Our machining cells are loaded by robot, and we want every blank clamped on the same centre line without a fitter at the table. We need a pneumatic self-centring vise with two jaws that bolts to the machine table and reports its state to the control.

1. Volume 600 a year. Works cost aim: EUR 1,500 each.
2. Clamping force 22.5 kN at each jaw on 9 bar air, gripping 25 mm above the top jaws' seat.
3. Jaw stroke 3 mm each, 0.4 s a stroke. Blank widths vary by up to 4 mm.
4. The clamped centre must repeat within 0.05 mm.
5. It carries workpieces of 25 kg, cutting loads of 10 kN downward, and 500 N m of tipping (5 kN at a 100 mm lever).
6. It must take our existing top jaws, up to 60 mm tall: serration 1.5 mm x 60 degrees, 32 mm centre groove, 8 mm cross key, M8 screws at 10 mm pitch in two rows 60 mm apart.
7. The table has M10 threads on a 125 mm square, with 13 mm centring sleeves at two diagonal holes. The setter squares the vise to the machine with a dial gauge.
8. Without top jaws and cables it must fit 190 x 180 mm and 95 mm of height, and weigh no more than 12.5 kg.
9. Air comes through the table on some machines and by hose with G1/8 fittings on others.
10. The control has two free 24 V PNP inputs per vise, with three-pin M8 sockets. It must tell three states apart: open, part held, and closed on nothing.
11. It works in coolant and chips, about 500 clampings a day for ten years. Greasing must be possible with a standard gun while the vise stays bolted down.

---

**What the loads ask for**

Both jaws together need 45 kN from 9 bar. The grip lies 25 mm above the jaw seat, so each jaw also tries to tip. With the force entering up to 54 mm below the grip, that is 22.5 kN x 54 mm = 1.2 kN m. Ten years at 500 clampings a day is over a million cycles, so I treat every root as an endurance case.

**Why the cylinder stands upright**

A cylinder pushing each jaw directly would need 22,500 / 0.9 = 25,000 mm², a 178 mm bore. That doesn't fit under 95 mm. One flat cylinder below the jaws with a force multiplier does.

The 125 mm mounting square limits its diameter. A 156 mm cover seat leaves 3.9 mm of wall to the centring-sleeve bores, and inside the ring of cover screws there is room for a 135 mm bore. Less the 28 mm stem, the downward pull is 0.9 x π/4 x (135² − 28²) = 12.3 kN.

**Choosing 9.5 degrees**

A wedge turns the pull into jaw force. Its angle is squeezed from both sides:

- At 5 degrees, 3 mm of jaw needs 34 mm of piston. The stroke counts twice in the height, once in the cylinder and once for the wedge, so the vise grows from 86 to about 118 mm.
- At 15 degrees, with a friction of 0.06, each jaw gets 12.3 / 2 / tan 18.4° = 18.5 kN, short before the guide takes its share.
- At 10 degrees each hook carries 12.3 / 2 / tan 13.4° = 25.8 kN. Guide friction leaves an estimated 22.4 to 23 kN of that, so the low end falls just short.
- At 9.5 degrees the stroke is 18 mm (18 x tan 9.5° = 3.0 mm), and each hook carries 12.3 / 2 / tan 12.9° = 26.8 kN. Guide friction takes an estimated 2.9 to 3.5 kN of that. Against 10 degrees this costs 2 mm of height.

The 0.06 needs chuck grease. With plain grease, at 0.1, I expect about 18.5 kN.

**One wedge, two hooks**

Both jaws hang on one piece, so they can only move together. It has a T-shaped hook on each side, running in a slanted T-slot in the jaw. The inner flanks close the jaws and pull them onto their beds; the outer flanks open them.

Each 13 mm neck carries 26,800 / (13 x 18.7) = 110 MPa. The clamping flanks are worst near the end of the stroke, where only 15 mm of their height is still in the jaw: about 210 MPa on two strips 4.3 mm wide. That calls for case-hardened, ground 16MnCr5. The roots are 4 mm reamed holes, which also let the grinding wheel run out.

A cut along the track loads one jaw more than the other. Two ground cheeks on the wedge, 22 x 72 mm over both, take the difference in a pocket with 0.03 mm of play. This also holds the centre.

**Guiding jaws that want to tip**

Each jaw rests on two beds, is steered by a keel with 0.04 mm of play, and is held down by ribs under the body's 8 mm thick lips. The beds offer about 2,000 mm² a jaw. If one jaw takes the 10 kN and the workpiece, on top of its hook's 6.2 kN downward pull, that is 8 MPa on average; tipping adds to it at the beds' ends. I chose plain greased steel, subject to the sum still owed under 5; rolling guides would add cost and height.

The ribs' tops are flat for 8 mm and fall away toward both ends at 1 in 350, and at 1 in 250 near the outer end. A tipped jaw then bears along its ribs instead of on their tips. The hooks' flanks fall 1 in 400 for the same reason.

**One steel block, cut from bar**

The body holds cylinder and guide in one piece, 160 x 160 x 80.5 mm. An aluminium body would be lighter, but it would need separate hard rails, and steel already meets the mass limit. The long sides lean in by 30 degrees, which sheds chips. Upright sides would use up the 1.2 kg in hand.

At 600 a year, and with nearly every working face machined anyway, forging or casting dies don't pay against the cost aim. So body, jaws, jaw plates and wedge are cut from bar, case-hardened and ground. The piston disc (42CrMo4) and cover (C45) are turned. Centre strip and sliding nuts start as laser-cut C45. Corner plugs and switch holder are 6061 aluminium, and the collar nuts are turned from brass hexagon.

Milling asks for open access and round inside corners; grinding asks for reliefs and run-outs. A recess on the front slope exposes an upright face 81 mm long, ground parallel to the jaws' track, for the dial gauge.

**Three states on two inputs**

One switch per state would need three inputs. Instead, two inductive switches each read one edge of a recess in a jaw's rib. Switch 1 goes off after 0.3 mm of stroke, switch 2 after 2.7 mm. Both on is open, switch 2 alone is part held, and both off is closed on nothing. The window between them is 2 x 2.4 = 4.8 mm of blank width.

Each face stands 0.4 mm from the rib, half the switch's 0.8 mm range. The 1.25 mm deep recess puts steel 1.65 mm away, twice the range. Both switches slide by 7 mm for setting. Their 2.4 mm cables drop to the table and pass round the left end to M8 plugs.

**Air, grease and coolant**

Two G1/8 end ports and two ports underneath, sealed to the table by O-rings, feed the same chambers; the unused pair is closed. The opening stroke needs 0.26 l in 0.4 s. Through the 3.3 mm duct in the cover that is about 75 m/s.

Each jaw has its own grease circuit, so neither starves the other. Four standard nipples serve them: two on the end, one on each slope. Coolant that gets into the guide leaves through a filter in the cover and a gutter in the base. A bevelled strip covers the middle of the guide, and plugs cover the mounting screws.

**Putting it together**

1. Hook both jaws onto the wedge and pass the three into the guide from the left end, with the wedge raised 11.5 mm so that its stem clears the guide's floor.
2. Let the wedge sink. It draws the jaws in and passes the stem seal.
3. Push the piston disc up from below and clamp it with an M10 screw from above. Closing pulls on it with 12,300 / 58 = 212 MPa, so the preload that keeps the joint shut has to be worked out.
4. Fit the cover with sixteen M5 screws, then jaw plates, strip, nipples, port plugs, switch holder and switches. The corner plugs go in once the vise is bolted down.

For a new piston seal, the strip comes off to reach the M10 screw with the jaws open. The stem seal also needs the jaw plates off, so that the wedge can be raised. Two jacking threads lift the cover.

**Check against the brief**

Three changes are still to come: the model doesn't have the longer piston stroke called for under 3, the thicker roots under 5, or the closing line's check valve and pressure switch.

1. Cost: not costed; to be priced against the EUR 1,500 before release. The bore cut straight into the body, bar stock, plain guides and bought seals, screws and switches serve it; the check valve and pressure switch for the closing line add to it.
2. Force: to be tested. I estimate 23.3 to 23.9 kN with chuck grease; plain grease misses. The low end is that of a 10 degree wedge, raised by the flatter angle: 22.4 x tan 13.4° / tan 12.9° = 23.3 kN.
3. Stroke: missed, at 3.01 mm less 0.04 mm of hook play = 2.97 mm; the piston's stroke must grow to 18.2 mm. Time: to be tested. Blank variation: 4.8 mm by layout, to be tested, since it assumes that a switch releases once the rib's edge is 0.7 mm past its axis.
4. Centre: to be tested. The cheeks allow 0.03 mm.
5. Downward load with workpiece: 8 MPa on average on the beds; to be worked out and tested at their ends. Tipping: missed. With 60 mm top jaws, worst tolerances and full cut together, I expect no reserve at the hook, stem and lip roots. A broken root would free the workpiece, so before release all three must be thickened. An endurance calculation has to set the necks' width, the stem's diameter and the lips' thickness; that costs mass, and at the stem some pull, which comes off the 23.3 kN under 2.
6. Top jaws: interface met, with the 1.5 mm x 60 degree serration, a 32 g6 tongue, an 8 H7 cross slot and M8 threads at 10 mm in rows 60 mm apart; strength with the tallest ones missed, as under 5.
7. Table and dial gauge: met, by 11 mm holes on the 125 mm square, two diagonal 13 H7 bores and the 81 mm face.
8. Size: met, 168 x 160 x 86 mm with the jaws open, of 190 x 180 x 95 mm. Mass: met, 11.3 of 12.5 kg; to be weighed up again with the thicker roots under 5.
9. Air connections: by hose met, with two G1/8 ports. Through the table: open; the buyer must confirm that its air holes suit the ports underneath.
10. Signals: three states on two inputs, met by layout; switching points to be tested.
11. Greasing in place: met, with the jaws open and a coupler no wider than 15 mm on the gun. Life, once the roots are thickened, and sealing against coolant: to be tested.

Two more points stay open. The wedge doesn't lock, so the grip lasts only as long as the air pressure, and the machine's stop circuit must keep it on. If the supply failed in a cut, the workpiece would come loose. So each vise still needs a pilot-operated check valve, which goes into the closing line by the vise and traps the air until the opening line has pressure; a vent lets the air out for service. A pressure switch, also to be added, behind the valve stops the machine through its stop circuit if the pressure drops during a cut. The cheeks are only about 3 mm deep in their pocket with the jaws open, and gain depth as they close; their pressure under a one-sided cut must be worked out.

design.py (build123d, millimetres) builds the pieces and their assembly, and ends with product, the parts list, where each made piece names the folder of its shop programs. Its other words: bodies: what moves as one, the first standing still; joins: how the copies of a body hold; joints: a tree, each at 0 in the pose drawn; flexible: thin and springy; stops: copies that meet at the end of a range; couples: gears, screws, belts and cables; cables: drawn only; order: each copy with the way it comes from, and how far; show: about six seconds of the product at work; stands: false if it is held, hung or bolted down; mounted: what a wall, door or bench holds; carries: the load of its use; yearly: how many are made in a year; spec: the ratings, loads, sizes and flows of such a product; aside: pushed off its place meanwhile; drives: what moves each axis; tools: tool points with their payload. Part 1 of 2:

FILE: design.py
"""Pneumatic self-centring power vise, size 160, with two inductive jaw switches. The jaws stand open."""
import math

from build123d import *


# Body
SIDE, HEIGHT, SKIRT, CORNER = 160, 80.5, 32, 15
LEAN = 30  # the long sides, from upright
HALF = SIDE / 2
TAN_LEAN = math.tan(math.radians(LEAN))


def slope_y(z):
    """Half the body's width at a height on its slopes."""
    return HALF - (z - SKIRT) * TAN_LEAN


EDGE_Y, EDGE_Z, EDGE_L, EDGE_R, EDGE_ROOT = 54, 72, 91, 5, 1  # alignment edge, ground parallel to the jaws' track
LABEL_L, LABEL_W, LABEL_Z, LABEL_T, LABEL_GAP = 44, 12, 37, 0.5, 0.4

# Jaw guide
FLOOR_Z, BED_Z, ROOF_Z = 47, 64, 72.5
KEEL_W, RIB_W, MOUTH_W = 46, 88, 78
GUIDE_R = 1  # every inside corner of the guide, on body and jaws
GUIDE_CHAMFER, BED_CHAMFER = 0.8, 1  # on the edges that run in these corners
ENTRY = 0.5  # lead-in of the guide's left end, the wedge's pocket, cheeks and hooks, the T-slots and the jaw plates
PLAY = 0.04  # between ground faces that slide
GAP = 0.25  # between faces that only pass each other
# The ribs' tops are ground flat in the middle and fall away toward both ends, so that a jaw that tips under load bears along its ribs and not on their tips.
RIB_FLAT, RIB_FALL, RIB_PLAY = (40, 48), 1 / 350, 0.03
RIB_TIP_X, RIB_TIP_FALL = 62, 1 / 250  # their outer ends fall more steeply, and spare the open ends of the body's lips

# Mounting: M10 screws on a 125 mm square; two diagonal bores of 13 H7 take centring sleeves.
# Screws and sleeves go in when the vise is set on its table.
MOUNT = 125
MOUNT_D, SLEEVE_D, SLEEVE_DEPTH = 11, 13, 10
HEAD_ROOM_D, HEAD_SEAT_Z, PLUG_Z, PLUG_SEAT_Z = 17, 22, 35, 42  # the plug's ring clears the slanted mouth and grips below its cone seat
MOUNTS = [(sx * MOUNT / 2, sy * MOUNT / 2) for sx, sy in ((1, -1), (1, 1), (-1, 1), (-1, -1))]
SLEEVES = MOUNTS[::2]
PLUG_BORE, PLUG_GAP, PULL_D, PULL_Z = 18, 0.1, 5, 61
PLUG_D, PLUG_TAIL_D = PLUG_BORE - PLUG_GAP, HEAD_ROOM_D - PLUG_GAP
LIP_CUT, LIP_CUT_D = 0.6, 10  # the bores' thin lower lips are cut back
PULL_FLOOR = 7  # the pulling hole ends this far past the plug's axis
PLUG_GROOVE_D, PLUG_GROOVE_W, PLUG_GROOVE_Z, PLUG_LEAD = 14.4, 2, 2, 0.4  # the greased ring is squeezed 12 %, so that a thumb seats the plug

# Cylinder: 12.3 kN down at 9 bar; 3,530 cm3 of free air a double stroke at 6 bar
BORE, STROKE, BAR, STROKE_TIME = 135, 18, 9, 0.4
COVER_BORE, SEAT_Z, BORE_LEAD = 156, 7, 0.4
SEAL_ANGLE, MOUTH_L, STEM_LEAD = 20, 2, 1.5  # the seals' lead-ins; the bore's mouth is 136.5, and its two rings measure under 136 in their grooves
RELIEF_D, RELIEF_W = 136, 2  # for the grinder, at the bore's end
DISC_T, DISC_DISH, DISC_RIM, DISC_GAP, DISC_D = 11, 1.5, 7, 0.5, 134.7  # the disc is dished round the boss under the wedge's pit
DISC_BOSS_D, DISC_PAD_D, DISC_RECESS_D, DISC_CONE_D, DISC_R = 44, 60, 100, 116, 1
CEILING_Z = SEAT_Z + DISC_T + STROKE
CEILING_D, BORE_END_Z = DISC_RECESS_D - 2 * DISC_R, CEILING_Z + DISC_DISH
DISC_GROOVE_D, DISC_GROOVE_W, DISC_LAND = 130, 3.9, 1.8
SPANNER_D, SPANNER_DEPTH, SPANNER_PITCH = 5, 4, 40  # a pin spanner holds the disc while its screw is tightened
STEM_BORE, STEM_GROOVE_D, STEM_GROOVE_W, WEB_T = 28, 31.3, 2.7, 5.5
STEM_D, STEM_GROOVE_Z = STEM_BORE - PLAY, CEILING_Z + (WEB_T - STEM_GROOVE_W) / 2
PILOT_D, PILOT_L, PILOT_PLAY = 20, 17, 0.03  # the disc's spigot centres it in the stem's ground bore
PILOT_FOOT_D, PILOT_MOUTH_D, PILOT_LEAD = 20.2, 22.4, 3.3  # its foot stands free in the bore's lead-in
PILOT_DEPTH, RUN_OUT, RUN_OUT_R = 18, 0.1, 0.8  # the bore ends in a round run-out for the grinder
JOINT_GROOVE_D, JOINT_GROOVE_W, JOINT_GROOVE_Z = 16.8, 2.6, 6
UNDERCUT, UNDERCUT_R, SMALL_CHAMFER = 0.3, 0.8, 0.3  # the stem's undercut stays above its seal's groove when the jaws are shut
PISTON_SINK_D, PISTON_SINK = 17, 10.5

# Wedge hooks: 18 mm of piston make 3 mm at each jaw. 22.5 kN a jaw takes chuck grease (friction 0.06); with plain grease (0.1) it is about 18.5.
WEDGE_ANGLE, JAW_STROKE, JAW_FORCE = 9.5, 3, 22500
TAN_WEDGE, COS_WEDGE = math.tan(math.radians(WEDGE_ANGLE)), math.cos(math.radians(WEDGE_ANGLE))
NOSE_X, FLANK_X, BACK_X = 17, 32, 45  # the open jaw's inner end and T-slot at the guide's floor
NECK_W, NECK_SLOT_W, HOOK_SLOT_W, HOOK_GAP, HOOK_CORNER = 13, 18, 28, 0.5, 3
FLANK_FALL = 1 / 400  # the hooks' clamping flanks are ground to fall away toward the top, so that a jaw that tips under load bears on their whole height
ROOT_D, ROOT_UNDERCUT = 4, 0.1  # reamed holes round the roots of hooks and T-slots; the grinding wheel runs out into them
ROOT_OFF = (ROOT_D / 2 - ROOT_UNDERCUT) / COS_WEDGE
ROOT_HOLES = [(x, s * HOOK_SLOT_W / 2) for x in (FLANK_X + ROOT_OFF, BACK_X - ROOT_OFF) for s in (-1, 1)]
WEDGE_H, WEDGE_GAP = 18.7, 0.4
PIT_Z, PIT_L, PIT_W, PIT_R = CEILING_Z + WEB_T, 89, 30, 6.5  # the hooks sink into it; it is packed with grease, which the cheeks dip into
WEDGE_Z = PIT_Z + WEDGE_GAP + STROKE
STEM_L = WEDGE_Z - CEILING_Z

# Wedge guide: two ground cheeks run in a pocket from the beds down to the pit's floor, and take what one jaw bears more than the other
POCKET_L, POCKET_W, CHEEK_PLAY, CHEEK_CORNER = 22, 72, 0.03, 3.5
POCKET_RELIEF_D, POCKET_UNDERCUT, NECK_RELIEF_D = 8, 0.2, 9
POCKET_CORNERS = [(sx * ((POCKET_L - POCKET_RELIEF_D) / 2 + POCKET_UNDERCUT), sy * ((POCKET_W - POCKET_RELIEF_D) / 2 + POCKET_UNDERCUT)) for sx in (-1, 1) for sy in (-1, 1)]

# Base jaws: serration 1.5 x 60 degrees, tongue 32 g6, cross slot 8 H7, threads M8
JAW_IN, JAW_OUT, JAW_TOP, STEP_Z, JAW_CHAMFER = 16.5, 84, 84, 80.2, 0.5
TOOTH_PITCH, TOOTH_DEPTH, TOOTH_ANGLE = 1.5, 1, 60  # ground after hardening, with the tips
TOOTH_HALF = TOOTH_DEPTH * math.tan(math.radians(TOOTH_ANGLE / 2))
CROSS_X, CROSS_W, CROSS_DEPTH, CROSS_SPOT_D = 53, 8, 3.2, 8.5  # cross slot and tongue groove have square corners
JAW_HOLE_X, JAW_HOLE_PITCH, JAW_HOLE_COUNT, JAW_HOLE_Y = 23, 10, 6, 30
JAW_HOLES = [(JAW_HOLE_X + k * JAW_HOLE_PITCH, s * JAW_HOLE_Y) for s in (-1, 1) for k in range(JAW_HOLE_COUNT)]
TEETH_X = [x for k in range(round((JAW_OUT - JAW_IN) / TOOTH_PITCH) + 1) if abs((x := JAW_IN + k * TOOTH_PITCH) - CROSS_X) > CROSS_W / 2 - TOOTH_HALF]
PLATE_W, PLATE_T, PLATE_Z, PLATE_BEVEL, PLATE_PLAY = 32, 7, 79, 3, 0.02
PLATE_TAIL_X = 10.5  # its tail covers the wedge, under the strip
PLATE_SCREW_X, PLATE_SINK_D, PLATE_SINK = 59, 11, 4.6
STRIP_W, STRIP_T, STRIP_LAND, STRIP_FACET, STRIP_SCREW_Y, STRIP_SINK_D = 24, 2.5, 0.3, 0.8, 45, 10.4
STRIP_RELIEF = 0.4  # the body's threads are countersunk for the heads' cones

# Air: G1/8 ports at the end, M4 ports underneath; -Y opens and +Y closes
PORT_Y, PORT_Z, PORT_SPOT_D, PORT_SPOT, MOUTH_CHAMFER = 50, 14.5, 24, 4.5, 0.5
PORT_THREAD, PORT_PITCH = 9.728, 0.907  # G1/8
AIR_X, AIR_D, AIR_DEPTH = 52.5, 4, 28.5  # upright drillings beside the bore
AIR_WAYS = [(AIR_X, s * PORT_Y) for s in (-1, 1)]
AIR_TOPS, AIR_ANGLE = (PORT_Z + 1, BORE_END_Z), math.degrees(math.atan2(PORT_Y, AIR_X))
FEED_D, FEED_R = 16, 63.7  # the closing air enters by a scallop at the bore's end, which no ring passes
DUCT_D, DUCT_Z, DUCT_R = 3.3, 3, 46  # the opening air passes under the cover's ring, by a plugged duct in the cover
BOTTOM_PORTS = [(0, -DUCT_R), AIR_WAYS[1]]
TRANSFER_D, TRANSFER_DEPTH, TRANSFER_CORD = 6.9, 1.2, 1.5  # ring seats, as deep from the body and from the table

# Grease: DIN 71412 A nipples, M6; their wells take a slim coupler of 15 mm. Each jaw has its own circuit, filled with the jaws open:
# the front nipples feed the right jaw and the rear ones the left, or an M4 port underneath each. All outlets lie between ground faces.
NIPPLE_Y, NIPPLE_Z, NIPPLE_X, WELL_D, WELL_DEPTH = 41, 47, 40, 16, 10.7
WELL_Z = 60.2  # where the slopes' wells open
GREASE_D, LONG_WAY_D, BRANCH_D = 4, 5, 3
GREASE_DEPTH = HALF - NIPPLE_X + 1
RISERS = [(s * 60.5, -s * 39.5) for s in (1, -1)]  # one to each jaw's bed
LUBE_X, LUBE_END_X, LUBE_Y, LUBE_W, LUBE_DEPTH = 18.5, 64.5, 40, 3, 1  # closed grooves along the jaws' beds
RIB_HOLE_D, RIB_HOLE_Y, RIB_HOLE_PITCH = 1.5, 41.2, 15  # from these up to the ribs' tops
RIB_HOLES = [(LUBE_X + k * RIB_HOLE_PITCH, s * RIB_HOLE_Y) for s in (-1, 1) for k in range(3)]
CROSSING_X, CROSSING_Z, CROSSING_W = 48.5, 61.5, 8  # across the beds and through the keel
OUTLET_D, OUTLET_Y, OUTLET_Z, OUTLET_END_X, HOOK_WAY_D = 2.5, 7, 63, 52, 2  # to the T-slot's back, and on through the hook to both clamping flanks

# Bottom cover
COVER_D, COVER_Z, SPIGOT_D, SPIGOT_Z = 155.9, 0.2, 134.85, 11.7
COVER_GROOVE_D, COVER_GROOVE_W, COVER_GROOVE_Z, DISH_D, DISH_RIM_D = 132.7, 2, SEAT_Z + MOUTH_L, 100, 122
COVER_R, COVER_SINK_D, COVER_SINK = 72, 9, 3.8


def on_cover(*angles):
    return [(COVER_R * math.cos(math.radians(a)), COVER_R * math.sin(math.radians(a))) for a in angles]


COVER_SCREWS = on_cover(*(quarter + a for quarter in range(0, 360, 90) for a in (-27, -9, 9, 27)))
PURGE, DRAIN, DOWEL = on_cover(0, 180, 225)
JACKS = on_cover(90, 270)  # M5 threads that lift the cover off
DOWEL_D, DOWEL_L, DOWEL_ROOM = 3, 10, 3.5  # the spring pin that clocks the cover
DRAIN_D, GUTTER_W, GUTTER_DEPTH, GUTTER_X = 4, 5, 1.5, PIT_L / 2  # the drain leaves under the cover, by a gutter through the base's rim at the left end

# Jaw sensing
SENSE_Z, HOLDER_L, HOLDER_W, HOLDER_T, HOLDER_Y, HOLDER_GAP = 68, 68, 10, 6.5, 52, 0.2
HOLDER_FACE = HOLDER_Y + HOLDER_T
SLOT_X, SLOT_TRAVEL, SLOT_W = 18, 7, 5.5
TICKS, TICK_PITCH, TICK_DEPTH = 9, 1, 0.15
SLIDER_L, SLIDER_W, SLIDER_T, SLIDER_GAP = 19, 7, 5, 0.5
SENSOR_XS, SENSOR_GAP = (-21, 17), 0.4  # switch 1 and switch 2; half their range from the ribs, and twice it from a recess
SENSOR_Y = RIB_W / 2 - GAP + SENSOR_GAP
# Each switch reads one edge: it is on over the full rib, and goes off as a recess wider than its face comes under it.
# Switch 1 goes off after 0.3 mm of the stroke and switch 2 after 2.7 mm: both on is open, switch 2 alone is clamped, and both off is shut on nothing.
FLAG_MARGIN, FLAG_L, FLAG_Y, FLAG_R = 0.3, 8, 42.5, 1.5
FLAG_LEAD = 0.7  # a switch is on while steel is this near its axis, so each recess reaches that far past its switching point
FLAG_OFF = FLAG_L / 2 - FLAG_LEAD  # from a switching point to the middle of its recess
FLAGS = [(-SENSOR_XS[0] + FLAG_MARGIN + FLAG_OFF, 1), (SENSOR_XS[1] + JAW_STROKE - FLAG_MARGIN + FLAG_OFF, -1)]  # middle, side
SENSOR_D, SENSOR_PITCH, SENSOR_L, SENSOR_CAP_D, SENSOR_CAP_L = 5, 0.5, 24.3, 4, 1.7
WASHER_T, NUT_AF, NUT_T, NUT_BEVEL, COLLAR_D, COLLAR_L = 1, 8, 2.3, 0.5, 6.5, 2
CABLE_D, CABLE_PLUG_D, CABLE_PLUG_L = 2.4, 9.5, 32
CABLE_PLUG_AT = [(-111, 20), (-122, 20)]

# Tapped holes: thread, pitch, depth of the thread, depth of the drill
COVER_TAP = (5, 0.8, 8.5, 10.5)
STRIP_TAP = (5, 0.8, 5, 6.2)  # blind, clear of the guide
NIPPLE_TAP = (6, 1, 7.5, 9.2)
JAW_TAP = (8, 1.25, 14, 16.5)
PLATE_TAP = (6, 1, 11.5, 13.5)
PILOT_TAP = (10, 1.5, 12.5, 15)
DUCT_TAP = (4, 0.7, 4.5, 35)
PORT_TAP = (PORT_THREAD, PORT_PITCH, 9.5, 11.5)
CLEAR = {5: 5.5, 6: 6.6, 10: 11}
POINT = 140  # drills' point angle

DOWN = (Align.CENTER, Align.CENTER, Align.MAX)
UP = (Align.CENTER, Align.CENTER, Align.MIN)
CUT = Mode.SUBTRACT


def turned(*outline):
    """A solid of revolution about Z, from (radius, z) corners."""
    with BuildPart() as solid:
        with BuildSketch(Plane.XZ):
            Polygon(*outline, align=None)
        revolve(axis=Axis.Z)
    return solid.part


def point(d):
    return d / 2 / math.tan(math.radians(POINT / 2))


def drilled(d, depth):
    """A blind hole down from z = 0, with the drill's point."""
    return turned((0, 0), (d / 2, 0), (d / 2, -depth), (0, -depth - point(d)))


def tap_drill(d, pitch):
    return round((d - pitch) * 20) / 20


def tapped(d, pitch, thread, depth):
    """A blind tapped hole down from z = 0."""
    core = tap_drill(d, pitch)
    return turned((0, 0), (d / 2, 0), (d / 2, -thread), (core / 2, -thread), (core / 2, -depth), (0, -depth - point(core)))


def counterbore(d, depth, edge=MOUTH_CHAMFER):
    """A flat-bottomed recess down from z = 0, with a chamfered mouth."""
    return turned((0, 0), (d / 2 + edge, 0), (d / 2, -edge), (d / 2, -depth), (0, -depth))


def circles(builder, d, z):
    """The round edges of a diameter at a height."""
    return [e for e in builder.edges().filter_by(GeomType.CIRCLE) if abs(2 * e.radius - d) + abs(e.arc_center.Z - z) < 0.001]


def both_sides(*corners):
    """A symmetric outline from its right half."""
    return [*corners, *((-u, v) for u, v in reversed(corners))]


def on_wedge(x, z):
    """Where a face of the open jaw that starts at x on the guide's floor lies at height z."""
    return x - (z - FLOOR_Z) * TAN_WEDGE


def on_end(y, z, depth=0):
    return Plane((HALF - depth, y, z), x_dir=(0, 1, 0), z_dir=(1, 0, 0))


def on_slope(side, depth=0, x=NIPPLE_X, z=WELL_Z):
    """A place on the front (-1) or rear (1) slope; the grease well's, unless another is named."""
    lean = math.radians(LEAN)
    return Plane((x, side * slope_y(z), z), x_dir=(1, 0, 0), z_dir=(0, side * math.cos(lean), math.sin(lean))).offset(-depth)


def on_front(x, y):
    """A place at the switches' height, facing the front, y from the middle."""
    return Plane((x, -y, SENSE_Z), x_dir=(1, 0, 0), z_dir=(0, -1, 0))


def on_left_end(depth=0):
    """Where the rear grease passage is plugged."""
    return Plane((depth - HALF, NIPPLE_Y, NIPPLE_Z), x_dir=(0, 1, 0), z_dir=(-1, 0, 0))


def on_duct(r):
    """A place on the cover's air duct, facing outward."""
    return Rot(0, 0, -AIR_ANGLE) * Location((r, 0, DUCT_Z), (0, 90, 0))


def wells(depth=0):
    return [*(on_end(s * NIPPLE_Y, NIPPLE_Z, depth) for s in (-1, 1)), *(on_slope(s, depth) for s in (-1, 1))]


def ports(depth=0):
    return [on_end(s * PORT_Y, PORT_Z, depth) for s in (-1, 1)]


def underneath(spots, z):
    """Places that face down."""
    return [Location((x, y, z), (180, 0, 0)) for x, y in spots]


LEAD, SEAL_LEAD = math.tan(math.radians(30)), math.tan(math.radians(SEAL_ANGLE))  # cones and seals' lead-ins: radius per length
SLOPE_WAY = (slope_y(WELL_Z) - NIPPLE_Y) / math.cos(math.radians(LEAN))  # from a slope to the grease passage
LIP_CUT_Z = SKIRT + (HALF - (MOUNT + PLUG_BORE) / 2) / TAN_LEAN + (LIP_CUT_D / 2 - LIP_CUT) * math.cos(math.radians(LEAN))
FOOTPRINT = both_sides((HALF - CORNER, -HALF), (HALF, CORNER - HALF), (HALF, HALF - CORNER), (HALF - CORNER, HALF))


def on_plug_seat(d):
    """The height at which the plugs' cone seat has a diameter."""
    return PLUG_SEAT_Z + (d - HEAD_ROOM_D) / 2 / LEAD


def make_body():
    with BuildPart() as body:
        with BuildSketch(Plane.YZ):
            Polygon(*both_sides((HALF, 0), (HALF, SKIRT), (slope_y(HEIGHT), HEIGHT)), align=None)
        extrude(amount=HALF, both=True)
        with BuildSketch():
            Polygon(*FOOTPRINT, align=None)
        extrude(amount=HEIGHT, mode=Mode.INTERSECT)

        # Jaw guide, with its lead-in at the left end, and the alignment edge
        with BuildSketch(Plane.YZ) as guide:
            Polygon(*both_sides((KEEL_W / 2, FLOOR_Z), (KEEL_W / 2, BED_Z - BED_CHAMFER), (KEEL_W / 2 + BED_CHAMFER, BED_Z), (RIB_W / 2, BED_Z), (RIB_W / 2, ROOF_Z),
                                (MOUTH_W / 2 + GUIDE_CHAMFER, ROOF_Z), (MOUTH_W / 2, ROOF_Z + GUIDE_CHAMFER), (MOUTH_W / 2, HEIGHT)), align=None)
            fillet([v for v in guide.vertices() if abs(v.X) > RIB_W / 2 - 1 or v.Y < FLOOR_Z + 1], GUIDE_R)
        extrude(amount=HALF, both=True, mode=CUT)
        chamfer([e for e in body.edges(Select.LAST).group_by(Axis.X)[0] if e.center().Z < HEIGHT - 1], ENTRY)
        with BuildSketch(Plane.XY.offset(EDGE_Z)):
            with Locations((0, -EDGE_Y - EDGE_R)):
                SlotOverall(EDGE_L, 2 * EDGE_R)
        recess = extrude(amount=HEIGHT - EDGE_Z, mode=Mode.PRIVATE)
        add(recess.fillet(EDGE_ROOT, recess.edges().group_by(Axis.Z)[0]), mode=CUT)

        # The wedge's pit, the pocket that guides its cheeks, and the gutters
        # Their floors bear little, and have square corners
        with BuildSketch(Plane.XY.offset(PIT_Z)):
            RectangleRounded(PIT_L, PIT_W, PIT_R)
            RectangleRounded(POCKET_L, POCKET_W, POCKET_RELIEF_D / 2)
            with Locations(*POCKET_CORNERS):
                Circle(POCKET_RELIEF_D / 2)
        extrude(amount=BED_Z - PIT_Z, mode=CUT)
        with BuildSketch(Plane.XY.offset(BED_Z - ENTRY)):
            RectangleRounded(POCKET_L, POCKET_W, POCKET_RELIEF_D / 2)
        extrude(amount=ENTRY, taper=-45, mode=CUT)
        with BuildSketch(Plane.XY.offset(FLOOR_Z)):
            with GridLocations(COVER_R + GUTTER_X, 0, 2, 1):
                SlotCenterToCenter(COVER_R - GUTTER_X, GUTTER_W)
        extrude(amount=-GUTTER_DEPTH, mode=CUT)
        with Locations((-HALF, 0, 0)):
            Box(HALF - COVER_R, GUTTER_W, GUTTER_DEPTH, align=(Align.MIN, Align.CENTER, Align.MIN), mode=CUT)

        # Cover seat, cylinder with its lead-in and grinding relief, and the stem's bore with its seal groove
        stem, groove = STEM_BORE / 2, STEM_GROOVE_D / 2
        add(turned((0, 0), (COVER_BORE / 2 + BORE_LEAD, 0), (COVER_BORE / 2, BORE_LEAD), (COVER_BORE / 2, SEAT_Z), (BORE / 2 + MOUTH_L * SEAL_LEAD, SEAT_Z),
                   (BORE / 2, SEAT_Z + MOUTH_L), (BORE / 2, BORE_END_Z - RELIEF_W), (RELIEF_D / 2, BORE_END_Z - RELIEF_W), (RELIEF_D / 2, BORE_END_Z),
                   (CEILING_D / 2, BORE_END_Z), (CEILING_D / 2, CEILING_Z), (stem + SMALL_CHAMFER, CEILING_Z), (stem, CEILING_Z + SMALL_CHAMFER),
                   (stem, STEM_GROOVE_Z), (groove, STEM_GROOVE_Z), (groove, STEM_GROOVE_Z + STEM_GROOVE_W), (stem, STEM_GROOVE_Z + STEM_GROOVE_W),
                   (stem, PIT_Z - SMALL_CHAMFER), (stem + SMALL_CHAMFER, PIT_Z), (0, PIT_Z)), mode=CUT)
        fillet(circles(body, CEILING_D, BORE_END_Z), DISC_R)
        with Locations(*underneath(COVER_SCREWS, SEAT_Z)):
            add(tapped(*COVER_TAP), mode=CUT)
        with Locations(*underneath([DOWEL], SEAT_Z)):
            add(drilled(DOWEL_ROOM, DOWEL_L / 2), mode=CUT)
        with Locations(*[(x, y, SEAT_Z) for x, y in (PURGE, DRAIN)]):
            Cylinder(DRAIN_D / 2, FLOOR_Z - SEAT_Z, align=UP, mode=CUT)

        # Mounting holes, with the room for the screws' heads and the plugs
        with Locations(*MOUNTS):
            add(turned((0, 0), (MOUNT_D / 2, 0), (MOUNT_D / 2, HEAD_SEAT_Z), (HEAD_ROOM_D / 2, HEAD_SEAT_Z), (HEAD_ROOM_D / 2, PLUG_SEAT_Z),
                       (PLUG_BORE / 2, on_plug_seat(PLUG_BORE)), (PLUG_BORE / 2, HEIGHT), (0, HEIGHT)), mode=CUT)
        with Locations(*[on_slope(math.copysign(1, y), x=x, z=LIP_CUT_Z) for x, y in MOUNTS]):
            Cylinder(LIP_CUT_D / 2, 2 * LIP_CUT, align=DOWN, mode=CUT)
        with Locations(*underneath(SLEEVES, 0)):
            add(counterbore(SLEEVE_D, SLEEVE_DEPTH, BORE_LEAD), mode=CUT)

        # Air: each port meets an upright drilling, which leads to the cover's duct or the scallop
        with Locations(*ports()):
            add(counterbore(PORT_SPOT_D, PORT_SPOT), mode=CUT)
            add(drilled(AIR_D, AIR_DEPTH), mode=CUT)
        with Locations(*ports(PORT_SPOT)):
            add(tapped(*PORT_TAP), mode=CUT)
        for way, top in zip(AIR_WAYS, AIR_TOPS):
            with Locations(*underneath([way], SEAT_Z)):
                add(drilled(AIR_D, top - SEAT_Z), mode=CUT)
        with BuildSketch(Plane.XY.offset(BORE_END_Z)):
            with PolarLocations(FEED_R, 1, AIR_ANGLE):
                Circle(FEED_D / 2)
        extrude(amount=-RELIEF_W, mode=CUT)

        # Grease: the end and slope nipples of a side share one passage; the rear one runs on to the left jaw's riser
        with Locations(*wells()):
            add(counterbore(WELL_D, WELL_DEPTH), mode=CUT)
        with Locations(*wells(WELL_DEPTH), on_left_end()):
            add(tapped(*NIPPLE_TAP), mode=CUT)
        with Locations(wells()[0]):
            add(drilled(GREASE_D, GREASE_DEPTH), mode=CUT)
        with Locations(wells()[1]):
            Cylinder(LONG_WAY_D / 2, SIDE, align=DOWN, mode=CUT)
        with Locations(*wells()[2:]):
            add(drilled(BRANCH_D, SLOPE_WAY), mode=CUT)
        with Locations(*[(x, y, SEAT_Z) for x, y in RISERS]):
            Cylinder(GREASE_D / 2, BED_Z - SEAT_Z, align=UP, mode=CUT)

        # Seats of the switch holder, the strip and the name plate
        with BuildSketch(on_front(0, HOLDER_Y)):
            SlotOverall(HOLDER_L + HOLDER_GAP, HOLDER_W + HOLDER_GAP)
        extrude(amount=HALF - HOLDER_Y, mode=CUT)
        with BuildSketch(on_front(0, HOLDER_Y)):
            with GridLocations(2 * SLOT_X, 0, 2, 1):
                SlotCenterToCenter(SLOT_TRAVEL, SLOT_W)
            Circle(STRIP_TAP[0] / 2)
        extrude(amount=RIB_W / 2 - HOLDER_Y, mode=CUT)
        with Locations((0, -STRIP_SCREW_Y, HEIGHT), (0, STRIP_SCREW_Y, HEIGHT)):
            add(tapped(*STRIP_TAP), mode=CUT)
            add(counterbore(STRIP_TAP[0], 1, STRIP_RELIEF), mode=CUT)
        with BuildSketch(on_end(0, LABEL_Z)):
            SlotOverall(LABEL_L + LABEL_GAP, LABEL_W + LABEL_GAP)
        extrude(amount=-LABEL_T, mode=CUT)
    return body.part


# The jaw's half widths and heights, with the play taken off
KEEL_Y, RIB_Y, WING_Y = (KEEL_W - PLAY) / 2, RIB_W / 2 - GAP, MOUTH_W / 2 - GAP
KEEL_Z, RIB_Z = FLOOR_Z + GAP, ROOF_Z - RIB_PLAY
CROSSING_YS = (KEEL_Y - LUBE_DEPTH + CROSSING_W / 2, LUBE_Y + (LUBE_W - CROSSING_W) / 2)


def rib_top(x):
    """The height of the ribs' tops along the jaw."""
    return RIB_Z - RIB_FALL * max(RIB_FLAT[0] - x, 0, min(x, RIB_TIP_X) - RIB_FLAT[1]) - RIB_TIP_FALL * max(x - RIB_TIP_X, 0)


def make_base_jaw():
    """The right jaw, about the vise's axis and base."""
    with BuildPart() as jaw:
        for x in (0, *RIB_FLAT, RIB_TIP_X, JAW_OUT):
            with BuildSketch(Plane.YZ.offset(x)) as section:
                Polygon(*both_sides((KEEL_Y, KEEL_Z), (KEEL_Y, BED_Z), (RIB_Y, BED_Z), (RIB_Y, rib_top(x)), (WING_Y, rib_top(x)), (WING_Y, JAW_TOP),
                                    (PLATE_W / 2, JAW_TOP), (PLATE_W / 2, PLATE_Z)), align=None)
                chamfer([v for v in section.vertices() if abs(v.X) > WING_Y + 1 or v.Y < KEEL_Z + 1], GUIDE_CHAMFER)
                fillet([v for v in section.vertices() if abs(v.X) < WING_Y + 1 and BED_Z - 1 < v.Y < RIB_Z + 1], GUIDE_R)
        loft(ruled=True)

        # Slanted inner end, the step under the strip, and the T-slot for the wedge's hook
        with BuildSketch(Plane.XZ):
            Polygon((0, FLOOR_Z), (NOSE_X, FLOOR_Z), (on_wedge(NOSE_X, STEP_Z), STEP_Z), (JAW_IN, STEP_Z), (JAW_IN, JAW_TOP), (0, JAW_TOP), align=None)
        extrude(amount=RIB_W / 2, both=True, mode=CUT)
        with BuildSketch(Plane.XZ):
            Polygon((0, FLOOR_Z), (FLANK_X + 1, FLOOR_Z), (FLANK_X + 1, PLATE_Z), (0, PLATE_Z), align=None)
        extrude(amount=NECK_SLOT_W / 2, both=True, mode=CUT)
        with BuildSketch(Plane.XZ):
            flank, back = (on_wedge(x, PLATE_Z - ENTRY) for x in (FLANK_X, BACK_X))
            Polygon((FLANK_X, FLOOR_Z), (BACK_X, FLOOR_Z), (back, PLATE_Z - ENTRY), (back + ENTRY, PLATE_Z), (flank - ENTRY, PLATE_Z), (flank, PLATE_Z - ENTRY), align=None)
        extrude(amount=HOOK_SLOT_W / 2, both=True, mode=CUT)
        with Locations(*[Location((x, y, FLOOR_Z), (0, -WEDGE_ANGLE, 0)) for x, y in ROOT_HOLES]):
            Cylinder(ROOT_D / 2, 2 * (JAW_TOP - FLOOR_Z), mode=CUT)

        # Top jaw interface: cross slot, threads and serration
        with Locations((CROSS_X, 0, JAW_TOP)):
            Box(CROSS_W, MOUTH_W, CROSS_DEPTH, align=DOWN, mode=CUT)
        with Locations(*[(CROSS_X, s * JAW_HOLE_Y, JAW_TOP) for s in (-1, 1)]):
            Cylinder(CROSS_SPOT_D / 2, CROSS_DEPTH + JAW_CHAMFER, align=DOWN, mode=CUT)
        with Locations(*[(x, y, JAW_TOP) for x, y in JAW_HOLES]):
            add(tapped(*JAW_TAP), mode=CUT)
        with Locations((PLATE_SCREW_X, 0, PLATE_Z)):
            add(tapped(*PLATE_TAP), mode=CUT)
        with BuildSketch(Plane.XZ):
            with Locations(*[(x, JAW_TOP) for x in TEETH_X]):
                Polygon((0, -TOOTH_DEPTH), (TOOTH_HALF, 0), (-TOOTH_HALF, 0), align=None)
        extrude(amount=MOUTH_W / 2, both=True, mode=CUT)

        # Recesses that the switches read
        with BuildSketch(Plane.XY.offset(BED_Z)):
            with Locations(*[(x, side * (FLAG_Y + 2 * FLAG_R)) for x, side in FLAGS]):
                RectangleRounded(FLAG_L, 4 * FLAG_R, FLAG_R)
        extrude(amount=ROOF_Z - BED_Z, mode=CUT)

        # Grease: grooves in the beds, holes up through the ribs, and the way through the keel to the T-slot
        with BuildSketch(Plane.XY.offset(BED_Z + LUBE_DEPTH)):
            for side in (-1, 1):
                SlotArc(Edge.make_line((LUBE_X, side * LUBE_Y), (LUBE_END_X, side * LUBE_Y)), LUBE_W)
                SlotArc(Edge.make_line(*((CROSSING_X, side * y) for y in CROSSING_YS)), CROSSING_W)
        extrude(amount=-LUBE_W, mode=CUT)
        with Locations(*[(x, y, BED_Z) for x, y in RIB_HOLES]):
            Cylinder(RIB_HOLE_D / 2, ROOF_Z - BED_Z, align=UP, mode=CUT)
        with Locations((CROSSING_X, 0, CROSSING_Z)):
            Cylinder(GREASE_D / 2, KEEL_W, rotation=(90, 0, 0), mode=CUT)
        with BuildSketch(Plane.YZ.offset(OUTLET_END_X)):
            with Locations((-OUTLET_Y, OUTLET_Z), (OUTLET_Y, OUTLET_Z)):
                Circle(OUTLET_D / 2)
        extrude(amount=-OUTLET_END_X, mode=CUT)
    return jaw.part


def make_jaw_plate():
    """About its screw, on its underside."""
    tail, inner, outer = (x - PLATE_SCREW_X for x in (PLATE_TAIL_X, JAW_IN, JAW_OUT))
    with BuildPart() as plate:
        with BuildSketch(Plane.YZ.offset(tail)) as section:
            Rectangle(PLATE_W - PLATE_PLAY, PLATE_T, align=(Align.CENTER, Align.MIN))
            chamfer(section.vertices().group_by(Axis.Y)[-1], JAW_CHAMFER)
            chamfer(section.vertices().group_by(Axis.Y)[0], ENTRY)
        extrude(amount=outer - tail)
        with BuildSketch(Plane.XZ):
            Polygon((tail, STEP_Z - PLATE_Z), (inner, STEP_Z - PLATE_Z), (inner, PLATE_T - PLATE_BEVEL), (inner + PLATE_BEVEL, PLATE_T), (tail, PLATE_T), align=None)
        extrude(amount=PLATE_W / 2, both=True, mode=CUT)
        with Locations((0, 0, PLATE_T)):
            add(counterbore(PLATE_SINK_D, PLATE_SINK), mode=CUT)
            Hole(CLEAR[6] / 2)
    return plate.part


FACET_Y = slope_y(HEIGHT + STRIP_T - STRIP_LAND - STRIP_FACET)


def make_centre_strip():
    with BuildPart() as strip:
        with BuildSketch(Plane.XZ):
            Polygon(*both_sides((STRIP_W / 2, 0), (STRIP_W / 2, STRIP_LAND), (STRIP_W / 2 - STRIP_T + STRIP_LAND, STRIP_T)), align=None)
        extrude(amount=slope_y(HEIGHT), both=True)
        with BuildSketch(Plane.YZ):  # the ends carry on the body's slopes, up to a chamfer
            Polygon(*both_sides((slope_y(HEIGHT), 0), (slope_y(HEIGHT), STRIP_LAND), (FACET_Y, STRIP_T - STRIP_FACET), (FACET_Y - STRIP_FACET, STRIP_T)), align=None)
        extrude(amount=STRIP_W / 2, both=True, mode=Mode.INTERSECT)
        with Locations((0, -STRIP_SCREW_Y, STRIP_T), (0, STRIP_SCREW_Y, STRIP_T)):
            CounterSinkHole(CLEAR[5] / 2, STRIP_SINK_D / 2, counter_sink_angle=90)
    return strip.part


# The wedge at its underside, with the play taken off
HOOK_IN_X, HOOK_OUT_X, HOOK_W = on_wedge(FLANK_X, WEDGE_Z) + PLAY / 2, on_wedge(BACK_X, WEDGE_Z) - PLAY / 2, HOOK_SLOT_W - 2 * HOOK_GAP
TAN_FLANK = TAN_WEDGE - FLANK_FALL
CHEEK_X, CHEEK_Y = (POCKET_L - CHEEK_PLAY) / 2, (POCKET_W - CHEEK_PLAY) / 2
HOOK_ROOT = (HOOK_IN_X - ROOT_OFF, (NECK_W + ROOT_D) / 2)
NECK_ROOT = (CHEEK_X - UNDERCUT + NECK_RELIEF_D / 2, (NECK_W + NECK_RELIEF_D) / 2)
HOOK_WAYS = [(Vector(HOOK_OUT_X - (OUTLET_Z - WEDGE_Z) * TAN_WEDGE, s * OUTLET_Y, OUTLET_Z - WEDGE_Z),
              Vector(HOOK_IN_X - WEDGE_H / 2 * TAN_WEDGE, s * (NECK_SLOT_W + HOOK_W) / 4, WEDGE_H / 2)) for s in (-1, 1)]  # from its back to the middle of each flank


def make_wedge_piston():
    """Hooks, cheeks and stem in one, on the wedge's underside."""
    r, pilot, end = STEM_D / 2, PILOT_D / 2, -STEM_L
    relief, slant = r - UNDERCUT + UNDERCUT_R, dict(amount=WEDGE_H / COS_WEDGE, dir=(-TAN_WEDGE, 0, 1))
    with BuildPart() as piston:
        # One hook with its neck, roots and grease ways
        with BuildSketch() as plan:
            with Locations((HOOK_IN_X, 0)):
                Rectangle(HOOK_OUT_X - HOOK_IN_X, HOOK_W, align=(Align.MIN, Align.CENTER))
            chamfer(plan.vertices().group_by(Axis.X)[-1], HOOK_CORNER)
        extrude(**slant)
        with BuildSketch(Plane.XZ):  # the clamping flanks' fall
            Polygon((0, 0), (HOOK_IN_X, 0), (HOOK_IN_X - WEDGE_H * TAN_FLANK, WEDGE_H), (0, WEDGE_H), align=None)
        extrude(amount=HOOK_W, both=True, mode=CUT)
        chamfer(piston.edges().group_by(Axis.Z)[0].filter_by(Axis.Y), ENTRY)
        with BuildSketch():
            with Locations((HOOK_ROOT[0], 0)):
                Rectangle(HOOK_ROOT[0] - CHEEK_X, NECK_W, align=(Align.MAX, Align.CENTER))
                Rectangle(ROOT_D, 2 * HOOK_ROOT[1], align=(Align.MIN, Align.CENTER))
        extrude(**slant)
        with Locations(*[Location((HOOK_ROOT[0], s * HOOK_ROOT[1], 0), (0, -WEDGE_ANGLE, 0)) for s in (-1, 1)]):
            Cylinder(ROOT_D / 2, 3 * WEDGE_H, mode=CUT)
        for start, flank in HOOK_WAYS:
            with Locations(Plane((start + flank) / 2, z_dir=flank - start)):
                Cylinder(HOOK_WAY_D / 2, (flank - start).length + HOOK_WAY_D, mode=CUT)
        mirror(about=Plane.YZ)

        # Cheeks with their lead-in, and the hub between the necks
        with BuildSketch(Plane.XY.offset(ENTRY)) as cheeks:
            Rectangle(2 * CHEEK_X, 2 * CHEEK_Y)
            chamfer(cheeks.vertices(), CHEEK_CORNER)
        extrude(amount=WEDGE_H - ENTRY)
        extrude(cheeks.sketch, amount=-ENTRY, taper=45)
        Box(2 * CHEEK_X, HOOK_W, ENTRY, align=UP)  # the lead-in ends beside the stem
        Box(2 * NECK_ROOT[0], 2 * NECK_ROOT[1], WEDGE_H, align=UP)

        # Stem, with its seal's lead-in and a round undercut for the grinder
        with BuildSketch(Plane.XZ):
            Polygon((0, end), (r - STEM_LEAD * SEAL_LEAD, end), (r, end + STEM_LEAD), (r, -UNDERCUT_R), (relief, -UNDERCUT_R), (relief, 0), (0, 0), align=None)
            with Locations((relief, -UNDERCUT_R)):
                Circle(UNDERCUT_R, mode=CUT)
        revolve(axis=Axis.Z)
        with GridLocations(2 * NECK_ROOT[0], 2 * NECK_ROOT[1], 2, 2):
            Cylinder(NECK_RELIEF_D / 2, 2 * WEDGE_H, mode=CUT)
        with BuildSketch(Plane.XZ):  # the bore for the disc's spigot
            inner, floor = pilot + RUN_OUT - RUN_OUT_R, end + PILOT_DEPTH
            Polygon((0, end), (PILOT_MOUTH_D / 2, end), (pilot, end + PILOT_LEAD), (pilot, floor - RUN_OUT_R), (inner, floor), (0, floor), align=None)
            with Locations((inner, floor - RUN_OUT_R)):
                Circle(RUN_OUT_R)
        revolve(axis=Axis.Z, mode=CUT)
        with Locations((0, 0, WEDGE_H)):
            CounterBoreHole(CLEAR[10] / 2, PISTON_SINK_D / 2, PISTON_SINK)
    return piston.part


RIM_TOP = DISC_DISH - DISC_GAP
DISC_GROOVE_Z = RIM_TOP - DISC_LAND - DISC_GROOVE_W / 2


def make_piston_disc():
    """On the shoulder that the stem stands on."""
    r, pilot, recess, low = DISC_D / 2, (PILOT_D - PILOT_PLAY) / 2, DISC_RECESS_D / 2, RIM_TOP - DISC_RIM
    with BuildPart() as disc:
        add(turned((0, -DISC_T), (DISC_PAD_D / 2, -DISC_T), (DISC_CONE_D / 2, low), (r - SMALL_CHAMFER, low), (r, low + SMALL_CHAMFER), (r, RIM_TOP - DISC_GAP),
                   (r - DISC_GAP, RIM_TOP), (recess, RIM_TOP), (recess, -DISC_GAP), (DISC_BOSS_D / 2 + DISC_GAP, -DISC_GAP), (DISC_BOSS_D / 2, 0), (0, 0)))
        with BuildSketch(Plane.XZ):  # spigot, with a round foot
            foot = PILOT_FOOT_D / 2 + DISC_R
            Polygon((0, 0), (foot, 0), (foot, RIM_TOP), (pilot, RIM_TOP), (pilot, PILOT_L - ENTRY), (pilot - ENTRY, PILOT_L), (0, PILOT_L), align=None)
            with Locations((foot, DISC_R)):
                Circle(DISC_R, mode=CUT)
        revolve(axis=Axis.Z)
        fillet(circles(disc, DISC_RECESS_D, -DISC_GAP), DISC_R)
        for outside, d, width, z in ((BORE, DISC_GROOVE_D, DISC_GROOVE_W, DISC_GROOVE_Z), (PILOT_D, JOINT_GROOVE_D, JOINT_GROOVE_W, JOINT_GROOVE_Z)):
            with BuildSketch(Plane.XY.offset(z)):
                Circle(outside / 2)
                Circle(d / 2, mode=CUT)
            extrude(amount=width / 2, both=True, mode=CUT)
        with Locations((0, 0, PILOT_L)):
            add(tapped(*PILOT_TAP), mode=CUT)
        with Locations(*underneath([(s * SPANNER_PITCH / 2, 0) for s in (-1, 1)], -DISC_T)):
            add(drilled(SPANNER_D, SPANNER_DEPTH), mode=CUT)
    return disc.part


DUCT_ENDS = [AIR_WAYS[0], tuple(on_duct(DUCT_R).position)[:2]]
SEAT_RINGS = [*AIR_WAYS, *RISERS]


def make_bottom_cover():
    """About the vise's axis and base."""
    r, spigot, groove, edge = COVER_D / 2, SPIGOT_D / 2, COVER_GROOVE_D / 2, SMALL_CHAMFER
    with BuildPart() as cover:
        add(turned((0, COVER_Z), (r - edge, COVER_Z), (r, COVER_Z + edge), (r, SEAT_Z - ENTRY), (r - ENTRY, SEAT_Z), (spigot, SEAT_Z), (spigot, COVER_GROOVE_Z),
                   (groove, COVER_GROOVE_Z), (groove, COVER_GROOVE_Z + COVER_GROOVE_W), (spigot, COVER_GROOVE_Z + COVER_GROOVE_W), (spigot, SPIGOT_Z - edge),
                   (spigot - edge, SPIGOT_Z), (DISH_RIM_D / 2, SPIGOT_Z), (DISH_D / 2, SEAT_Z), (0, SEAT_Z)))
        with Locations(*underneath(COVER_SCREWS, COVER_Z)):
            CounterBoreHole(CLEAR[5] / 2, COVER_SINK_D / 2, COVER_SINK, SEAT_Z)
        with BuildSketch():
            with Locations(*BOTTOM_PORTS, *RISERS):
                Circle(DUCT_TAP[0] / 2)  # M4
            with Locations(PURGE, DRAIN, *JACKS):
                Circle(COVER_TAP[0] / 2)  # M5
            with Locations(DOWEL):
                Circle(DOWEL_D / 2)
        extrude(amount=SEAT_Z, mode=CUT)
        with Locations(*[(x, y, SEAT_Z) for x, y in SEAT_RINGS], *underneath(BOTTOM_PORTS, 0)):
            Cylinder(TRANSFER_D / 2, TRANSFER_DEPTH, align=DOWN, mode=CUT)
        with Locations(on_duct(r)):
            Cylinder(DUCT_TAP[0] / 2, DUCT_TAP[2], align=DOWN, mode=CUT)
            Cylinder(DUCT_D / 2, DUCT_TAP[3], align=DOWN, mode=CUT)
        with Locations(*[(x, y, SEAT_Z) for x, y in DUCT_ENDS]):
            add(drilled(DUCT_D, SEAT_Z - DUCT_Z), mode=CUT)
    return cover.part


def make_corner_plug():
    """On its lower end; its slanted face looks to -Y."""
    r, top = PLUG_TAIL_D / 2, HEIGHT - PLUG_Z
    with BuildPart() as plug:
        add(turned((0, 0), (r - PLUG_LEAD, 0), (r, PLUG_LEAD), (r, PLUG_GROOVE_Z), (PLUG_GROOVE_D / 2, PLUG_GROOVE_Z), (PLUG_GROOVE_D / 2, PLUG_GROOVE_Z + PLUG_GROOVE_W),
                   (r, PLUG_GROOVE_Z + PLUG_GROOVE_W), (r, on_plug_seat(PLUG_TAIL_D) - PLUG_Z), (PLUG_D / 2, on_plug_seat(PLUG_D) - PLUG_Z), (PLUG_D / 2, top), (0, top)))
        with BuildSketch(Plane.YZ):
            Polygon((MOUNT / 2 - slope_y(PLUG_Z), 0), (MOUNT / 2 - slope_y(HEIGHT), top), (MOUNT / 2 - slope_y(PLUG_Z), top), align=None)
        extrude(amount=PLUG_D, both=True, mode=CUT)
        with BuildSketch(Plane.XZ.offset(-PULL_FLOOR)):
            with Locations((0, PULL_Z - PLUG_Z)):
                Circle(PULL_D / 2)
        extrude(amount=PLUG_D, mode=CUT)
    return plug.part


TICKS_X = [side * SLOT_X + (k - (TICKS - 1) / 2) * TICK_PITCH for side in (-1, 1) for k in range(TICKS)]
TRACK_L, TRACK_W, TRACK_DEPTH = SLIDER_L + SLOT_TRAVEL + SLIDER_GAP, SLIDER_W + SLIDER_GAP, SLIDER_T + SLIDER_GAP / 2


def make_switch_holder():
    """On its back."""
    with BuildPart() as holder:
        with BuildSketch():
            SlotOverall(HOLDER_L, HOLDER_W)
            Circle(CLEAR[5] / 2, mode=CUT)
            with GridLocations(2 * SLOT_X, 0, 2, 1):
                SlotCenterToCenter(SLOT_TRAVEL, SLOT_W, mode=CUT)
        extrude(amount=HOLDER_T)
        chamfer(holder.faces().sort_by(Axis.Z)[-1].outer_wire().edges(), SMALL_CHAMFER)
        with BuildSketch():  # the sliding nuts' tracks
            with GridLocations(2 * SLOT_X, 0, 2, 1):
                SlotOverall(TRACK_L, TRACK_W)
        extrude(amount=TRACK_DEPTH, mode=CUT)
        with BuildSketch(Plane.XZ):  # millimetre scales above the slots
            with Locations(*[(x, HOLDER_T) for x in TICKS_X]):
                Polygon((0, -TICK_DEPTH), (TICK_DEPTH, 0), (-TICK_DEPTH, 0), align=None)
        extrude(amount=-HOLDER_W / 2, mode=CUT)
    return holder.part


def make_sliding_nut():
    with BuildPart() as nut:
        with BuildSketch():
            SlotOverall(SLIDER_L, SLIDER_W)
            Circle(SENSOR_D / 2, mode=CUT)
        extrude(amount=SLIDER_T)
    return nut.part


def make_collar_nut():
    corner = NUT_AF / math.sqrt(3)
    with BuildPart() as nut:
        add(turned((0, 0), (corner, 0), (corner, NUT_T - NUT_BEVEL), (corner - NUT_BEVEL, NUT_T), (COLLAR_D / 2, NUT_T), (COLLAR_D / 2, NUT_T + COLLAR_L), (0, NUT_T + COLLAR_L)))
        with BuildSketch():
            RegularPolygon(NUT_AF / 2, 6, major_radius=False)
        extrude(amount=NUT_T + COLLAR_L, mode=Mode.INTERSECT)
        Hole(SENSOR_D / 2)
    return nut.part


def make_name_plate():
    with BuildPart() as plate:
        with BuildSketch():
            SlotOverall(LABEL_L, LABEL_W)
        extrude(amount=LABEL_T)
    return plate.part

# Bought parts

def socket_screw(outline, key, depth):
    """A screw from its turned outline, with a hexagon socket in its top."""
    with BuildPart() as screw:
        add(turned(*outline))
        with BuildSketch(Plane.XY.offset(outline[-1][1])):
            RegularPolygon(key / 2, 6, major_radius=False, rotation=30)
        extrude(amount=-depth, mode=CUT)
    return screw.part


def shank(d, length):
    return [(0, -length), (0.4 * d, -length), (d / 2, 0.1 * d - length)]


def make_low_head_screw(d, length):
    """DIN 7984."""
    head, high, key, depth = {5: (8.5, 3.5, 3, 2.7), 6: (10, 4, 4, 3)}[d]
    return socket_screw([*shank(d, length), (d / 2, 0), (head / 2, 0), (head / 2, high - 0.3), (head / 2 - 0.3, high), (0, high)], key, depth)


def make_strip_screw():
    """DIN 7991 M5 x 6."""
    return socket_screw([*shank(5, 6), (2.5, -2.7), (5, -0.2), (5, 0), (0, 0)], 3, 2.3)


def make_piston_screw():
    """ISO 4762 M10 x 25."""
    return socket_screw([*shank(10, 25), (5, 0), (8, 0), (8, 9), (7.1, 10), (0, 10)], 8, 5.5)


def make_set_screw(d, length):
    """ISO 4026."""
    return socket_screw([*shank(d, length), (d / 2, 0), (0, 0)], d / 2, 0.4 * length)


def make_port_plug():
    """DIN 908 G1/8."""
    r = PORT_THREAD / 2
    return socket_screw([*shank(PORT_THREAD, 8), (r, -1.4), (r - 0.7, -1.4), (r - 0.7, 0), (7, 0), (7, 2.5), (6.5, 3), (0, 3)], 5, 5)


def make_flat_ring(bore, outside, thick):
    return turned((bore / 2, 0), (outside / 2, 0), (outside / 2, thick), (bore / 2, thick))


def make_o_ring(bore, cord):
    """As it lies in its groove."""
    with BuildPart() as ring:
        Torus((bore + cord) / 2, cord / 2)
    return ring.part


def make_grease_nipple():
    """DIN 71412 A, M6."""
    with BuildPart() as nipple:
        with Locations((0, 0, 7.6)):
            Sphere(3.25, arc_size2=math.degrees(math.asin((10.5 - 7.6) / 3.25)))
        add(turned(*shank(6, 5.5), (3, 3), (2.45, 4.4), (2.45, 7), (0, 7)))
        with BuildSketch():
            RegularPolygon(3.5, 6, major_radius=False, rotation=30)
        extrude(amount=3)
        with Locations((0, 0, 10.5)):
            Cylinder(1, 0.5, align=DOWN, mode=CUT)
        with Locations((0, 0, 9.6)):
            Sphere(0.9)  # the ball that closes it
        with Locations((0, 0, 3)):
            Cylinder(1.25, 8.5, align=DOWN, mode=CUT)
    return nipple.part


def make_drain_filter():
    """A sintered bronze insert, M5 x 5, with a slot for the driver."""
    with BuildPart() as insert:
        add(turned(*shank(5, 5), (2.5, 0), (0, 0)))
        Box(0.8, 5, 1, align=DOWN, mode=CUT)
        with Locations((0, 0, -2)):
            Cylinder(1.25, 3, align=DOWN, mode=CUT)
    return insert.part


def make_dowel():
    """ISO 8752, as it sits in its hole."""
    with BuildPart() as pin:
        Cylinder(DOWEL_D / 2, DOWEL_L, align=DOWN)
        chamfer(pin.edges().filter_by(GeomType.CIRCLE), 0.6, 0.3)
        Cylinder(DOWEL_D / 2 - 0.6, DOWEL_L, align=DOWN, mode=CUT)
        with Locations((0, -DOWEL_D / 2)):
            Box(0.36, DOWEL_D, DOWEL_L, align=DOWN, mode=CUT)
    return pin.part


def make_switch():
    """On its sensing face."""
    r, cap, end = SENSOR_D / 2, SENSOR_CAP_D / 2, SENSOR_L + SENSOR_CAP_L
    return turned((0, 0), (r - 0.3, 0), (r, 0.3), (r, SENSOR_L - 0.2), (r - 0.2, SENSOR_L), (cap, SENSOR_L), (cap, end - 0.2), (cap - 0.2, end), (0, end))


def make_cable_plug():
    """A moulded-on M8 plug, A-coded, from the end where the cable enters."""
    r, front = CABLE_PLUG_D / 2, CABLE_PLUG_L
    with BuildPart() as plug:
        add(turned((0, 0), (2.2, 0), (3, 8), (r, 10), (r, front - 12), (4, front - 12), (4, front - 11), (r, front - 11), (r, front - 6.5), (4, front - 6.5), (4, front),
                   (2.8, front), (2.8, front - 7), (0, front - 7)))
        with Locations((0, 0, front - 7)):
            with PolarLocations(1.7, 3):
                Cylinder(0.5, 5.5, align=UP)
            with Locations((-2.8, 0)):
                Box(1, 0.7, 7, align=UP)  # the key
    return plug.part


if __name__ == "__main__":
    jaw, plate, plug, nipple = make_base_jaw(), make_jaw_plate(), make_corner_plug(), make_grease_nipple()
    cover_screw, plate_screw, strip_screw = make_low_head_screw(5, 10), make_low_head_screw(6, 12), make_strip_screw()
    plug_ring, port_ring, copper_ring, port_plug = make_o_ring(PLUG_GROOVE_D, 1.5), make_o_ring(4, TRANSFER_CORD), make_flat_ring(10.2, 14, 1), make_port_plug()
    slider, collar_nut, washer, switch, cable_plug = make_sliding_nut(), make_collar_nut(), make_flat_ring(5.3, 10, WASHER_T), make_switch(), make_cable_plug()
    jaws = [Rot(0, 0, 0), Rot(0, 0, 180)]
    corners = [Location((x, y, PLUG_Z), (0, 0, 180 * (y > 0))) for x, y in MOUNTS]
    assembly = Compound(children=[
        Location() * make_body(),  # Body-1
        *[side * jaw for side in jaws],  # Base jaw
        *[side * Pos(PLATE_SCREW_X, 0, PLATE_Z) * plate for side in jaws],  # Jaw plate
        *[side * Pos(PLATE_SCREW_X, 0, PLATE_Z + PLATE_T - PLATE_SINK) * plate_screw for side in jaws],  # Jaw plate screw
        Pos(0, 0, HEIGHT) * make_centre_strip(),  # Centre strip-1
        *[side * Pos(0, -STRIP_SCREW_Y, HEIGHT + STRIP_T) * strip_screw for side in jaws],  # Strip screw
        Pos(0, 0, WEDGE_Z) * make_wedge_piston(),  # Wedge piston-1
        Pos(0, 0, CEILING_Z) * make_piston_disc(),  # Piston disc-1
        Pos(0, 0, WEDGE_Z + WEDGE_H - PISTON_SINK) * make_piston_screw(),  # Piston screw-1
        Pos(0, 0, CEILING_Z + DISC_GROOVE_Z) * make_o_ring(DISC_GROOVE_D, 3),  # Piston seal-1
        Pos(0, 0, CEILING_Z + JOINT_GROOVE_Z) * make_o_ring(JOINT_GROOVE_D, 2),  # Piston joint seal-1
        Pos(0, 0, STEM_GROOVE_Z + STEM_GROOVE_W / 2) * make_o_ring(STEM_BORE, 2),  # Stem seal-1
        Location() * make_bottom_cover(),  # Bottom cover-1
        Pos(0, 0, COVER_GROOVE_Z + COVER_GROOVE_W / 2) * make_o_ring(COVER_GROOVE_D, 1.5),  # Cover seal-1
        *[Pos(x, y, SEAT_Z - TRANSFER_DEPTH / 2) * port_ring for x, y in SEAT_RINGS],  # Port seal
        *[Pos(x, y, TRANSFER_CORD / 2) * port_ring for x, y in BOTTOM_PORTS],  # Table seal
        *[place * cover_screw for place in underneath(COVER_SCREWS, COVER_Z + COVER_SINK)],  # Cover screw
        Pos(*DOWEL, DOWEL_L + 1) * make_dowel(),  # Cover pin-1
        underneath([DRAIN], 1)[0] * make_drain_filter(),  # Drain filter-1
        underneath([PURGE], 1)[0] * make_set_screw(5, 5),  # Purge port screw-1
        *[place * make_set_screw(4, 4) for place in underneath(RISERS, 1)],  # Grease port screw
        on_duct(COVER_D / 2 - SMALL_CHAMFER) * make_set_screw(4, 3),  # Duct screw-1
        Location(on_left_end(SMALL_CHAMFER)) * make_set_screw(6, 6),  # Passage screw-1
        *[place * plug for place in corners],  # Corner plug
        *[place * Pos(0, 0, PLUG_GROOVE_Z + PLUG_GROOVE_W / 2) * plug_ring for place in corners],  # Plug ring
        *[Location(place) * nipple for place in wells(WELL_DEPTH)],  # Grease nipple
        *[Location(place) * copper_ring for place in ports(PORT_SPOT)],  # Port plug ring
        *[Location(place) * port_plug for place in ports(PORT_SPOT - 1)],  # Port plug
        Location(on_end(0, LABEL_Z, LABEL_T)) * make_name_plate(),  # Name plate-1
        Location(on_front(0, HOLDER_Y)) * make_switch_holder(),  # Switch holder-1
        Location(on_front(0, HOLDER_FACE)) * make_low_head_screw(5, 12),  # Holder screw-1
        *[Location(on_front(x, HOLDER_Y + TRACK_DEPTH - SLIDER_T)) * slider for x in SENSOR_XS],  # Sliding nut
        *[Location(on_front(x, SENSOR_Y)) * switch for x in SENSOR_XS],  # Inductive switch
        *[Location(on_front(x, HOLDER_FACE)) * washer for x in SENSOR_XS],  # Switch washer
        *[Location(on_front(x, HOLDER_FACE + WASHER_T)) * collar_nut for x in SENSOR_XS],  # Collar nut
        *[Location((x, y, CABLE_PLUG_D / 2), (-90, 0, 0)) * cable_plug for x, y in CABLE_PLUG_AT],  # Cable plug
    ])


def copies(name, count):
    return [f"{name}-{k + 1}" for k in range(count)]


def thread(d, pitch, start, end, male=True):
    return [{"male": male, "d": d, "pitch": pitch, "from": [0, 0, start], "to": [0, 0, end]}]


def screw(name, d, pitch, start, end):
    return {"bought": name, "material": "alloy steel", "finish": "blackened steel", "threads": thread(d, pitch, start, end)}


def o_ring(bore, cord):
    return {"bought": f"ORING {bore}x{cord}", "material": "rubber NBR", "finish": "black rubber"}


def put(names, way, travel):
    return {"put": names, "from": list(way), "travel": travel}


def lead(switch_x, route, plug_at):
    """A switch's cable: down to the table, round the left end and into its plug."""
    start = [switch_x, -SENSOR_Y - SENSOR_L - SENSOR_CAP_L, SENSE_Z]
    spots = [start, *route, [*plug_at, CABLE_PLUG_D / 2]]
    ways = [[0, -1, 0], *([round(c, 2) for c in (Vector(b) - Vector(a)).normalized()] for a, b in zip(spots, spots[2:])), [0, 1, 0]]
    return {"d": CABLE_D, "finish": "black rubber", "through": [["body", spot, way] for spot, way in zip(spots, ways)]}


TABLE = CABLE_D / 2
ROUTES = [[[-22, -80, 58], [-16, -84, 46], [-5, -88, 29], [-7, -90, 11], [-26, -90, TABLE], [-64, -88, TABLE], [-97, -71, TABLE], [-110, -52, TABLE], [-113, -20, TABLE]],
          [[8, -82, 52], [4, -89, 31], [-4, -93, 9], [-24, -93, TABLE], [-63, -93, TABLE], [-99, -74, TABLE], [-113, -53, TABLE], [-117, -20, TABLE]]]
STEEL, NICKEL = "case-hardening steel 16MnCr5", "#d4d8d8 nickel"
ABOVE, BELOW, FRONT, REAR, END, LEFT = (0, 0, 1), (0, 0, -1), (0, -1, 0), (0, 1, 0), (1, 0, 0), (-1, 0, 0)
PULL = round(BAR / 10 * math.pi / 4 * (BORE ** 2 - STEM_BORE ** 2))  # N
CHAMBERS = [[0, 0, SPIGOT_Z], [0, BORE / 2 - 2, BORE_END_Z - DISC_GAP / 2]]  # below and above the piston
RAISED = FLOOR_Z - CEILING_Z + ENTRY  # the wedge, so that its stem clears the guide's floor

product = {
    "name": "Pneumatic self-centring power vise, size 160, with jaw sensing",
    "yearly": 600,
    "pieces": {
        "Body": {"folder": "body", "material": STEEL, "finish": NICKEL},
        "Base jaw": {"folder": "base_jaw", "material": STEEL, "finish": "blackened steel"},
        "Jaw plate": {"folder": "jaw_plate", "material": STEEL, "finish": "blackened steel"},
        "Centre strip": {"folder": "centre_strip", "material": "steel C45", "finish": "blackened steel"},
        "Wedge piston": {"folder": "wedge_piston", "material": STEEL, "finish": "ground steel"},
        "Piston disc": {"folder": "piston_disc", "material": "alloy steel 42CrMo4", "finish": "blackened steel"},
        "Bottom cover": {"folder": "bottom_cover", "material": "steel C45", "finish": NICKEL},
        "Corner plug": {"folder": "corner_plug", "material": "aluminium 6061-T6", "finish": "#333838 anodised aluminium"},
